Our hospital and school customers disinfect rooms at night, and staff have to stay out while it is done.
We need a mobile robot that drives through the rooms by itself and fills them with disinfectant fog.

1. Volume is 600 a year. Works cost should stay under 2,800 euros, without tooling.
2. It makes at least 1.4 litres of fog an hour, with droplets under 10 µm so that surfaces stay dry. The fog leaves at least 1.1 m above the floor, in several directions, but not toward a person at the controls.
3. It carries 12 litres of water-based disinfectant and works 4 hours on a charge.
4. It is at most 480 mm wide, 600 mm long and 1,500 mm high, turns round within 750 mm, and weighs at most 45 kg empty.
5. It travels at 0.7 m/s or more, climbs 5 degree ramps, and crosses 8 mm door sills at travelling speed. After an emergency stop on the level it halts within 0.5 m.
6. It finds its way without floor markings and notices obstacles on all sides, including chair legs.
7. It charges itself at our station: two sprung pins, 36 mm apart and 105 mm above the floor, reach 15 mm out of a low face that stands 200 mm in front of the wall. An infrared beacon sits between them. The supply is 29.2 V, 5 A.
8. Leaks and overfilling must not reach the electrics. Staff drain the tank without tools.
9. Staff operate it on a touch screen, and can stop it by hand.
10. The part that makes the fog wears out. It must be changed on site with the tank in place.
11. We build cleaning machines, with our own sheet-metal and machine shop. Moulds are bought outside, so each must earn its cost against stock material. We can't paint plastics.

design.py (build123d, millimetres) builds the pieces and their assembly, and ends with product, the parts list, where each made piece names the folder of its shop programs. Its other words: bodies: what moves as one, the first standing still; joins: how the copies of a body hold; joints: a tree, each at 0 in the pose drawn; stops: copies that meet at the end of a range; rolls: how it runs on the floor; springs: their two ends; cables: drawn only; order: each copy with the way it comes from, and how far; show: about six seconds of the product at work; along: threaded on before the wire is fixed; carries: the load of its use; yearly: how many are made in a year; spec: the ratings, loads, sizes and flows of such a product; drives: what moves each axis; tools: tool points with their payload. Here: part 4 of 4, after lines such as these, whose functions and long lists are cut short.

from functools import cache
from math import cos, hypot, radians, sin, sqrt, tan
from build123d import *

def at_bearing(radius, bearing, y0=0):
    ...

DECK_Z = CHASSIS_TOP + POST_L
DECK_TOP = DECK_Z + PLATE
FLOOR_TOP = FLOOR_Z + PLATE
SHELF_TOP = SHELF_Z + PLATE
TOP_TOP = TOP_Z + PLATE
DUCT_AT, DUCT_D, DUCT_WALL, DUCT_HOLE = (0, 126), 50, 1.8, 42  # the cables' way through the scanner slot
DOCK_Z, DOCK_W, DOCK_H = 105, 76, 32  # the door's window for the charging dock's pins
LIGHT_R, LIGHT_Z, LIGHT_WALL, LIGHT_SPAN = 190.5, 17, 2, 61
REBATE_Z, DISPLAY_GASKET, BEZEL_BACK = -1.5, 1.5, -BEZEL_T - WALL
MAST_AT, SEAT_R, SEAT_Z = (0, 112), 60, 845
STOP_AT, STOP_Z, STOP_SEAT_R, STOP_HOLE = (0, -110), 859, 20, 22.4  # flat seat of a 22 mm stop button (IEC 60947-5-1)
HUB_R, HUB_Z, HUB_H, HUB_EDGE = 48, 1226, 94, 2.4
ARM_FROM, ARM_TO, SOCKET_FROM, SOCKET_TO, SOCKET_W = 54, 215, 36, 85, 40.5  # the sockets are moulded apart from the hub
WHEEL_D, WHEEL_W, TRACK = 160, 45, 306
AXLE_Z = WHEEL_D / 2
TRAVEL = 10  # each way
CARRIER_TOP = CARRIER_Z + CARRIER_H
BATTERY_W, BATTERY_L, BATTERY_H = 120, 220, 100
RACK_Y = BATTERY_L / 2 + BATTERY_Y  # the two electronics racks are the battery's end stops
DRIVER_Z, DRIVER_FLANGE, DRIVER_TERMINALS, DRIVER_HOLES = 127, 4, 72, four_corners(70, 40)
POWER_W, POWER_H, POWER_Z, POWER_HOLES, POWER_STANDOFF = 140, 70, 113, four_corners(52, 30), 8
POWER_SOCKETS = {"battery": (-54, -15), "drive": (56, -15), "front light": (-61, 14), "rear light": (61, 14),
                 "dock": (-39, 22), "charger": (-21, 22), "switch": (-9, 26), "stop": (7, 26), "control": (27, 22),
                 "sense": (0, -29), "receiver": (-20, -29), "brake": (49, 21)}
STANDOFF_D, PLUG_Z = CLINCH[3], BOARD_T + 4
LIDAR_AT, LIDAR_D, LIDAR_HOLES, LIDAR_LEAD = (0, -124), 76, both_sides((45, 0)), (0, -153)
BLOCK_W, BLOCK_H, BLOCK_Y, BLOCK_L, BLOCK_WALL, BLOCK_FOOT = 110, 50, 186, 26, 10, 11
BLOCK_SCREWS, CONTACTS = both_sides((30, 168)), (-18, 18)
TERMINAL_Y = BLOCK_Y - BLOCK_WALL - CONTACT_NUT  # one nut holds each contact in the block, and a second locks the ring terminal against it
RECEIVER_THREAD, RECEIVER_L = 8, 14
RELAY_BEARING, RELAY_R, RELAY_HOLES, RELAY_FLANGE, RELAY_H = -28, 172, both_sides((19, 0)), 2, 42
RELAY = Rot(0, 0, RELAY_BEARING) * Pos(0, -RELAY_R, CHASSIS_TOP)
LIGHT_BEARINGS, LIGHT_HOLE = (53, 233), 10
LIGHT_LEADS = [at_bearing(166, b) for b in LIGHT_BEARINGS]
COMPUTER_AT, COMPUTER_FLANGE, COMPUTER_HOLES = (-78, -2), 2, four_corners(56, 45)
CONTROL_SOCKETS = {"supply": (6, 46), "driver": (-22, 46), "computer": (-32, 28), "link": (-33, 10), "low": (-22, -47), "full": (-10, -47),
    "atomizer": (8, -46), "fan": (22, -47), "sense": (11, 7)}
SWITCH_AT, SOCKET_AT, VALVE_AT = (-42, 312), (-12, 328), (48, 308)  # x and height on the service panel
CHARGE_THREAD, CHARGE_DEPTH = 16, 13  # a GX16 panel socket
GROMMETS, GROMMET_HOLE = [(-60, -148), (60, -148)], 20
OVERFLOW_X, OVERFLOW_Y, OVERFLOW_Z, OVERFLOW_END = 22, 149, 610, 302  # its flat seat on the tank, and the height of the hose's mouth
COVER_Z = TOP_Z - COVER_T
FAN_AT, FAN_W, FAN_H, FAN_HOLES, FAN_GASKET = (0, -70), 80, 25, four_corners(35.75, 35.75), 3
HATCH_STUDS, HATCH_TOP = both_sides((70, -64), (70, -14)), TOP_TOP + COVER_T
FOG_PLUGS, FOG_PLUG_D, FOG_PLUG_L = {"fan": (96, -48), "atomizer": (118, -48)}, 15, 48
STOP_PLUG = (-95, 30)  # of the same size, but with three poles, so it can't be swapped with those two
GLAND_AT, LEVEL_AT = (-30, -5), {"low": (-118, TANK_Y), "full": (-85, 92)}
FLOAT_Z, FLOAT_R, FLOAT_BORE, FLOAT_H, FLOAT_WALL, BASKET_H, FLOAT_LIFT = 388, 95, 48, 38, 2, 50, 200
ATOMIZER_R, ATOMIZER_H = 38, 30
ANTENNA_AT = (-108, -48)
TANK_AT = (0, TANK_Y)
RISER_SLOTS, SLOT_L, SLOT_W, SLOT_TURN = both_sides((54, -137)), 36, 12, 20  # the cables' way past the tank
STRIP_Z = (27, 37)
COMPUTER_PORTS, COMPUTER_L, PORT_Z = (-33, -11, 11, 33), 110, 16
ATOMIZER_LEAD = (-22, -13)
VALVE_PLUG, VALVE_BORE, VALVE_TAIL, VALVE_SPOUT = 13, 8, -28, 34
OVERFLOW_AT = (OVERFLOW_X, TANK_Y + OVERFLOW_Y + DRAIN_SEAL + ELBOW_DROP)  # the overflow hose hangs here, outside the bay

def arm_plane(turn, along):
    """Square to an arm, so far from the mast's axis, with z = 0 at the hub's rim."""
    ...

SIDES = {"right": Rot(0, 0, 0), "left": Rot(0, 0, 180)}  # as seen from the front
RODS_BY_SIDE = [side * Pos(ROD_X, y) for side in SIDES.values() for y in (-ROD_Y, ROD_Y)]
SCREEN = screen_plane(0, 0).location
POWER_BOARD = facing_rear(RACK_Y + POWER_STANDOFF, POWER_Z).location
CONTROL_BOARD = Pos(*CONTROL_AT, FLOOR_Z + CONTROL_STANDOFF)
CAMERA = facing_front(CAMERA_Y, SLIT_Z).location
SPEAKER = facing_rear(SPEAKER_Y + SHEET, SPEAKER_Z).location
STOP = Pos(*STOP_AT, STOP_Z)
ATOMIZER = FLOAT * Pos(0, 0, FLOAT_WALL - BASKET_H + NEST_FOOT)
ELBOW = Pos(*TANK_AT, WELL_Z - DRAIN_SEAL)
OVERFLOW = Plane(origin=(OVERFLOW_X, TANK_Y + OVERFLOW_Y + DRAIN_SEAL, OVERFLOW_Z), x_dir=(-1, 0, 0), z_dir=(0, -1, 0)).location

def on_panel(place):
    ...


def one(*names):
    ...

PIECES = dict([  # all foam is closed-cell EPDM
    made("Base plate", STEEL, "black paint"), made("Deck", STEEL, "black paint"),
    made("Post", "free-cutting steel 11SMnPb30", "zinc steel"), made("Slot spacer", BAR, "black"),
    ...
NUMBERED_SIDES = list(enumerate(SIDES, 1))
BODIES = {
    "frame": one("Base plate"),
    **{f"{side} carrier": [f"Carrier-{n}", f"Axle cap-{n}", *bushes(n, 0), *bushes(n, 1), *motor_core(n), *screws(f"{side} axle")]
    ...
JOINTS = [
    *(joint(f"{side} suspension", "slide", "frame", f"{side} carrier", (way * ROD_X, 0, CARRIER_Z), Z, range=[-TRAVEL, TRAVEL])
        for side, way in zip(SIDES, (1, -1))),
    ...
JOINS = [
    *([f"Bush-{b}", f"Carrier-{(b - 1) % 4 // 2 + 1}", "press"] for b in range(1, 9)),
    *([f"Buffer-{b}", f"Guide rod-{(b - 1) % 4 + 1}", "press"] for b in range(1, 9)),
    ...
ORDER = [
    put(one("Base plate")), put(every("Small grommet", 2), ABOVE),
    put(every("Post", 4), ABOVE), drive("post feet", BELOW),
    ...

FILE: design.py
# ---- Cables
def run(d, *corners, body="frame"):
    """Points along straight runs from corner to corner, joined by bends of a good three diameters."""
    points = [Vector(c) for c in corners]
    ways = [(b - a).normalized() for a, b in zip(points, points[1:])]
    through = [(points[0], ways[0])]
    for corner, before, after in zip(points[1:], ways, ways[1:]):
        reach = 3.4 * d * tan(radians(before.get_angle(after)) / 2)
        through += [(corner - before * reach, before), (corner + after * reach, after)]
    return [[body, [round(v, 1) for v in at], [round(v, 3) for v in way]] for at, way in through + [(points[-1], ways[-1])]]


def cable(d, *corners, finish="black rubber", begins=()):
    return {"d": d, "finish": finish, "through": [*begins, *run(d, *corners)]}


def point(on, x, y, z):
    return (on * Pos(x, y, z)).position


def from_power(socket, out, aside=0):
    """From a socket of the power board, straight out so far past its edge."""
    x, y = POWER_SOCKETS[socket]
    if abs(x) < POWER_HOLES[0][0]:
        return [point(POWER_BOARD, x + aside, v, PLUG_Z) for v in (y + 2, POWER_H / 2 + out)]
    return [point(POWER_BOARD, u * x / abs(x), y, PLUG_Z) for u in (abs(x) + 2, POWER_W / 2 + out)]


def from_power_face(socket, out):
    """From one of its upright sockets, toward the door."""
    return [point(POWER_BOARD, *POWER_SOCKETS[socket], z) for z in (PLUG_Z, out)]


def from_control(socket, up_to):
    x, y, z = point(CONTROL_BOARD, *CONTROL_SOCKETS[socket], PLUG_Z)
    return [(x, y, z), (x, y, up_to)]


def from_computer(port, way, out):
    return [(COMPUTER_AT[0] + COMPUTER_PORTS[port], COMPUTER_AT[1] + way * (COMPUTER_L / 2 + r), FLOOR_TOP + PORT_Z) for r in (-3, out)]


def from_driver(side, z, out):
    return [(side * (DRIVER_TERMINALS + r), -RACK_Y - 20, z) for r in (0, out)]


def upright_run(place, *heights):
    return [(*place, z) for z in heights]


def service_loop(up, down, up_again):
    """Slack beside the tank, so that the body's shells lift clear before the display's lead is unplugged."""
    return [(*up, 610), (*down, 610), (*down, 410), (*up_again, 410)]


def motor_lead(name, side):
    """Out through the hollow axle, then in a loop that follows the suspension."""
    axle = run(5, (side * (TRACK / 2 - 1), 0, AXLE_Z), (side * 70, 0, AXLE_Z), (side * 70, 0, AXLE_Z + 18), body=f"{name} carrier")
    return cable(5, (side * 72, -58, 142), (side * 72, -74, 142), (side * 96, -100, 104), *from_driver(side, 104, 24)[::-1], begins=axle[:-1])


def to_light(n, *corners):
    return cable(3, *corners, (*LIGHT_LEADS[n], 55), (*at_bearing(LIGHT_R - 6, LIGHT_BEARINGS[n]), LIGHT_Z + STRIP_Z[1] - 2))


def past_tank(k):
    """The k-th of four leads from the control board, through the shelf's grommet and the top plate's slot."""
    grommet = Vector(GROMMETS[1]) + [(-3, -3), (-3, 3), (3, -3), (3, 3)][k]
    slot = Vector(RISER_SLOTS[0]) + Vector(6 * k - 9, 0).rotate(Axis.Z, SLOT_TURN)
    return tuple(grommet)[:2], tuple(slot)[:2]


def fog_lead(k, socket, bay_z, top_z):
    grommet, slot = past_tank(k)
    return [*from_control(socket, bay_z), *upright_run(grommet, bay_z, 600), *upright_run(slot, 680, top_z)]


def at_plug(name, way, out):
    """From one end of a plug on the top plate."""
    x, y = {**FOG_PLUGS, "stop": STOP_PLUG}[name]
    return [(x, y + way * (FOG_PLUG_L / 2 + r), TOP_TOP + FOG_PLUG_D / 2 + 2) for r in (0, out)]


def to_plug(k, name, bay_z, top_z):
    return [*fog_lead(k, name, bay_z, top_z), *at_plug(name, -1, 16)[::-1]]

DATA_X, DATA_Y = 84, DUCT_AT[1] + 13  # the data leads run beside the battery, under the deck, and up the duct's rear side
RED, WHITE_LEAD = "#b3261e plastic", "white plastic"
ATOMIZER_END = point(ATOMIZER, *ATOMIZER_LEAD, ATOMIZER_H + 18)

# Rails
#   Battery  24 V 20 Ah (27.2 V at most off charge), F1 15 A. Charged at 29.2 V 5 A from dock contacts or socket, each through a diode, and F5 10 A.
#   Main     24 V 14 A, from Battery through relay K1, which the main switch holds in.
#   Lights   24 V 0.3 A, from Main through F4 1 A: the light strips, and the stop button.
#   Run      24 V 0.1 A, from Lights through the stop button. It charges the driver through R1 before K2 closes, and fills C2, which feeds the coils
#            of K2 and the brake relay. The controller switches these coils by Q1.
#   Drive    24 V 8.3 A (13 A for 2 s), from Main through relay K2 and F2 10 A.
#   Control  24 V 4.2 A (5.1 A at most), from Main through F3 7.5 A; the control board makes 12 V 3 A of it, and 5 V 0.5 A of the 12 V.
#   Fog      24 V 3.2 A, from Control through the control board's relay, whose coil is on Run. It stays off while a charger is sensed.
#   USB      5 V 1.5 A, from the computer.
# The stop (IEC 60204-1, category 1)
#   The button opens Run. The fog stops at once, and the driver's stop input brakes both wheels at 0.8 m/s2: 1 s and 0.40 m from 0.8 m/s.
#   C2 holds the coils for about 1.2 s. Then K2 cuts the Drive rail, and the brake relay's break contacts short both motors' windings.
#   They are shorted too with the main switch off or the battery flat. There is no holding brake: on a 5 degree ramp it creeps at about 0.1 m/s.
#   The controller reads Run and Drive. It turns Q1 on again only after a reset on the screen, and not if Drive stayed live or a charger is sensed at J6.
# Drivers, inputs and their cables
#   Hub motors with Hall sensors and encoders: one channel of the motor driver each, by the lead through the axle.
#   Brake relay: coil from the power board's J10; two break contacts across each channel's motor terminals, by a three-core lead.
#   Motor driver: Drive rail from the power board's J2; RS485 and Run from the control board's J3.
#   Control board: Control rail, Run and Q1's gate by the power board's J3; Drive, dock and charger sensing and the dock receiver by its J11.
#   It feeds the computer (J2) and talks to it (J4).
#   Atomizer: Q1, J5. Fan: Q2, J6, behind a 0.5 A fuse. Both by a plug beside the hatch. Low and full level switches: J7, J8. All on the control board.
#   Main switch: J4. Stop button: J5, by a plug behind the antenna. Charge socket: J6. Dock contacts: J7. Light strips: J8, J9. Dock receiver: J12. All on the power board.
#   Lidar, depth camera, display, speaker and antenna: the computer's sockets.
CABLES = [
    # In the base: battery, drive, motors, brake relay, dock, lights
    cable(5.5, (BATTERY_W / 2, 84, 98), (102, 84, 98), *from_power("battery", 32)[::-1], finish=RED),
    cable(5, *from_power("drive", 28), (-98, 80, 98), (-82, 74, 168), (-82, -76, 168), (-96, -100, 148), *from_driver(-1, 148, 24)[::-1], finish=RED),
    *(motor_lead(name, side) for name, side in zip(SIDES, (1, -1))),
    cable(3, *from_power_face("brake", 22), (-104, 141, 140), (-104, 104, 157), (-72, 70, 157), (-72, -70, 157), (-108, -100, 134),
        point(RELAY, -10, 0, RELAY_H + 21), point(RELAY, -10, 0, RELAY_H)),
    cable(4, point(RELAY, -3, 0, RELAY_H), point(RELAY, -3, 0, RELAY_H + 18), (-DRIVER_TERMINALS + 2, -RACK_Y - 26, 138)),
    cable(4, point(RELAY, 10, 0, RELAY_H), point(RELAY, 10, 0, RELAY_H + 20), (-50, -151, 133), (40, -151, 133), (68, -151, 122), (68, -RACK_Y - 26, 122)),
    *(cable(3, *from_power("dock", 9, aside), (39 - aside, 152, 157), *upright_run((x, TERMINAL_Y - 2.5), 150, DOCK_Z + 15.5), finish=finish)
        for x, aside, finish in zip(CONTACTS, (2, -2), (RED, "black rubber"))),
    cable(3, *from_power_face("receiver", 26), (0, 158, DOCK_Z), (0, BLOCK_Y - RECEIVER_L, DOCK_Z)),
    to_light(0, *from_power("front light", 18), (88, 100, 157), (DATA_X, 70, 157), (DATA_X, -80, 157), (*LIGHT_LEADS[0], 130)),
    to_light(1, *from_power("rear light", 36), (-106, LIGHT_LEADS[1][1], 127), (*LIGHT_LEADS[1], 127)),
    # Up the duct: control board's supply and sensing, stop button, main switch, charge socket, RS485, lidar, camera
    cable(5.5, *from_power("control", 7), *upright_run((-13, 118), 174, 284), *from_control("supply", 284)[::-1], finish=RED),
    cable(4, *from_power_face("sense", 24), (0, 143, 142), *upright_run((0, 131), 158, 261), (40, 131, 261), (112, 70, 264), (112, 40, 284),
        *from_control("sense", 284)[::-1]),
    cable(3, *from_power("stop", 132), (-94, 136, 305), (-108, -80, 305), *upright_run((-60.5, -143.5), 345, 600),
        *upright_run((-50.2, -138.4), 680, 737), (-95, -96, 737), (-95, -26, 737), *at_plug("stop", -1, 16)[::-1]),
    cable(3, *from_power("switch", 148), (SWITCH_AT[0], 114, SWITCH_AT[1]), point(on_panel(SWITCH_AT), 0, 0, -17)),
    cable(4, *from_power("charger", 8), *upright_run((15, 122.5), 172, 310), (SOCKET_AT[0], 116, SOCKET_AT[1]), point(on_panel(SOCKET_AT), 0, 0, -CHARGE_DEPTH), finish=RED),
    cable(3, *from_driver(1, 150, 22), (94, -108, 174), (DATA_X, -88, 174), (DATA_X, DATA_Y, 174), *upright_run((8, DATA_Y), 174, 274), (66, DATA_Y, 274),
        *from_control("driver", 274)[::-1]),
    cable(4, *upright_run(LIDAR_LEAD, DECK_TOP, 169), (DATA_X, LIDAR_LEAD[1], 169), (DATA_X, DATA_Y, 169), *upright_run((0, DATA_Y), 169, 268),
        (-89, DATA_Y, 268), *from_computer(1, 1, 30)[::-1]),
    cable(4, point(CAMERA, 45, 0, 8), point(CAMERA, DATA_X - 6, 0, 8), (DATA_X, -146, 164), (DATA_X, DATA_Y, 164), *upright_run((-8, DATA_Y), 164, 261),
        *from_computer(0, 1, DATA_Y - 53)[::-1]),
    # In the bay: the computer's supply and link, speaker, display, antenna
    cable(4, *from_control("computer", 278), (5, 76, 261), *from_computer(3, 1, 23)[::-1], finish=RED),
    cable(3, *from_control("link", 285), (-20, 90, 278), *from_computer(2, 1, 37)[::-1]),
    cable(3, *from_computer(3, -1, 35), point(SPEAKER, 12, -12, 55), point(SPEAKER, 12, -12, 30)),
    cable(4, *from_computer(2, -1, 91), (-57, -148, 330), *service_loop((-57, -148), (-20, -160), (20, -176)), (20, -176, 565),
        *(point(SCREEN, 20, y, BEZEL_BACK - 6.5) for y in (-56, -30))),
    cable(3, *from_computer(1, -1, 91), *upright_run((-63.5, -148), 345, 600), *upright_run((-58, -135.5), 680, 730), (ANTENNA_AT[0], -105, 725),
        (ANTENNA_AT[0], ANTENNA_AT[1] - 22.5, 725)),
    # Up to the top plate: low and full level, clear of the hatch, and the plugs of fan and atomizer
    cable(3, *fog_lead(0, "low", 280, 744), (-56, -137, 744), (-122, -76, 744), *upright_run(LEVEL_AT["low"], 744, COVER_Z + 14), finish=WHITE_LEAD),
    cable(3, *fog_lead(1, "full", 286, 752), (-56, -137, 752), (-130, -68, 752), (-130, 50, 752), *upright_run(LEVEL_AT["full"], 752, COVER_Z + 14),
        finish=WHITE_LEAD),
    cable(4, *to_plug(2, "atomizer", 280, 758)),
    cable(3, *to_plug(3, "fan", 290, 748)),
    # On the hatch
    cable(3, *at_plug("fan", 1, 14), (FOG_PLUGS["fan"][0], -10, 748), (66, FAN_AT[1] + 22, 748), (FAN_W / 2, FAN_AT[1] + 22, 748)),
    cable(4, (*GLAND_AT, 690), (*GLAND_AT, 772), (FOG_PLUGS["atomizer"][0], 0, 772), *at_plug("atomizer", 1, 24)[::-1],
          begins=[["float", list(ATOMIZER_END), [0, 0, 1]], ["float", list(ATOMIZER_END + (-25, 30, 70)), [-0.3, 0.4, 0.9]]]),
    # To the stop button, with slack so that the lid lifts clear before it is unplugged; the fan under it still needs a guard
    cable(3, *at_plug("stop", 1, 16), (-95, 70, 790), (*STOP_AT, 790), point(STOP, 0, 0, -32)),
]

SHOW_ROLL = 900

product = {
    "name": "Disinfection fog robot",
    "yearly": 600,
    "pieces": PIECES,
    "bodies": BODIES,
    "joins": JOINS,
    "joints": JOINTS,
    "stops": [
        *({"joint": f"{side} suspension", "at": at, "between": [f"Bush-{2 * n - 1 + upper}", f"Buffer-{2 * n - 1 + upper}"]} for n, side in NUMBERED_SIDES
            for at, upper in ((-TRAVEL, 0), (TRAVEL, 4))),
        {"joint": "float", "at": 0, "between": ["Float-1", "Stop collar-1"]},
        {"joint": "float", "at": FLOAT_LIFT, "between": ["Float cap-1", "Stop collar-3"]},
    ],
    "springs": [{"copy": f"Spring-{k + 1}", "from": [f"{list(SIDES)[k // 2]} carrier", [*tuple(at.position)[:2], CARRIER_TOP]],
        "to": ["frame", [*tuple(at.position)[:2], DECK_Z]]} for k, at in enumerate(RODS_BY_SIDE)],
    "rolls": {"along": [0, -1, 0], "wheels": [[f"{side} wheel", f"Tyre-{n}"] for n, side in NUMBERED_SIDES] + [[f"caster wheel {n}", f"Caster wheel-{n}"]
        for n in range(1, 5)]},
    "drives": [
        *({"joint": f"{side} wheel", "by": [f"Motor stator-{n}", f"Motor drum-{n}"], "rated": 3, "peak": 4.7, "speed": 1080} for n, side in NUMBERED_SIDES),
        {"joint": "lidar", "by": one("Lidar base", "Lidar head"), "rated": 0.005, "peak": 0.01, "speed": 3600},
        {"joint": "fan", "by": one("Fan frame", "Fan impeller"), "rated": 0.006, "peak": 0.012, "speed": 18000},
    ],
    "tools": [{"on": "Tank-1", "at": [*TANK_AT, SHELF_TOP + 95], "payload_kg": 12}],
    "carries": [{"on": ["Tank-1"], "newtons": 120}],
    "cables": CABLES,
    "order": ORDER,
    "show": [
        {"move": {"cap": 1440, "float": 160}, "seconds": 0.8},
        {"light": True, "move": {"cap": 0, "lidar": 360}, "seconds": 0.5},
        {"light": True, "move": {"roll": SHOW_ROLL, "lidar": 1440, "fan": 2160, "float": 100}, "seconds": 2.2},
        {"light": True, "move": {**{f"caster swivel {n}": 180 for n in range(1, 5)}, **{f"{side} suspension": 6 for side in SIDES}, "lidar": 1620, "fan": 2520},
            "seconds": 0.4},
        {"light": True, "move": {**{f"{side} suspension": 0 for side in SIDES}, "lidar": 1800, "fan": 2880}, "seconds": 0.3},
        {"light": True, "move": {"roll": 0, "lidar": 2880, "fan": 5040, "float": 60}, "seconds": 2.2},
    ],
    "spec": {
        "size": [430, 532, 1336], "volts": 24, "watts": 125, "run_hours": 4,
        "grams": 38000,
        "flows": [
            {"of": "air", "bar": 0.001, "in": [FAN_AT[0] + 28, FAN_AT[1], HATCH_TOP - 10],
                "out": list(point(Pos(*MAST_AT, HUB_Z) * arm_plane(0, ARM_TO).location, 0, 0, -5)), "bore": 25},
            {"of": "water", "bar": 0.02, "in": list(point(ELBOW, 0, 0, 12)), "out": list(point(on_panel(VALVE_AT), 0, 0, VALVE_SPOUT - 2)),
                "open": {"drain": 90}, "shut": {"drain": 0}, "bore": 6},
            {"of": "water", "bar": 0.002, "in": list(point(OVERFLOW, 0, 0, 12)), "out": [*OVERFLOW_AT, OVERFLOW_END + 3], "bore": 6},
        ],
    },
}
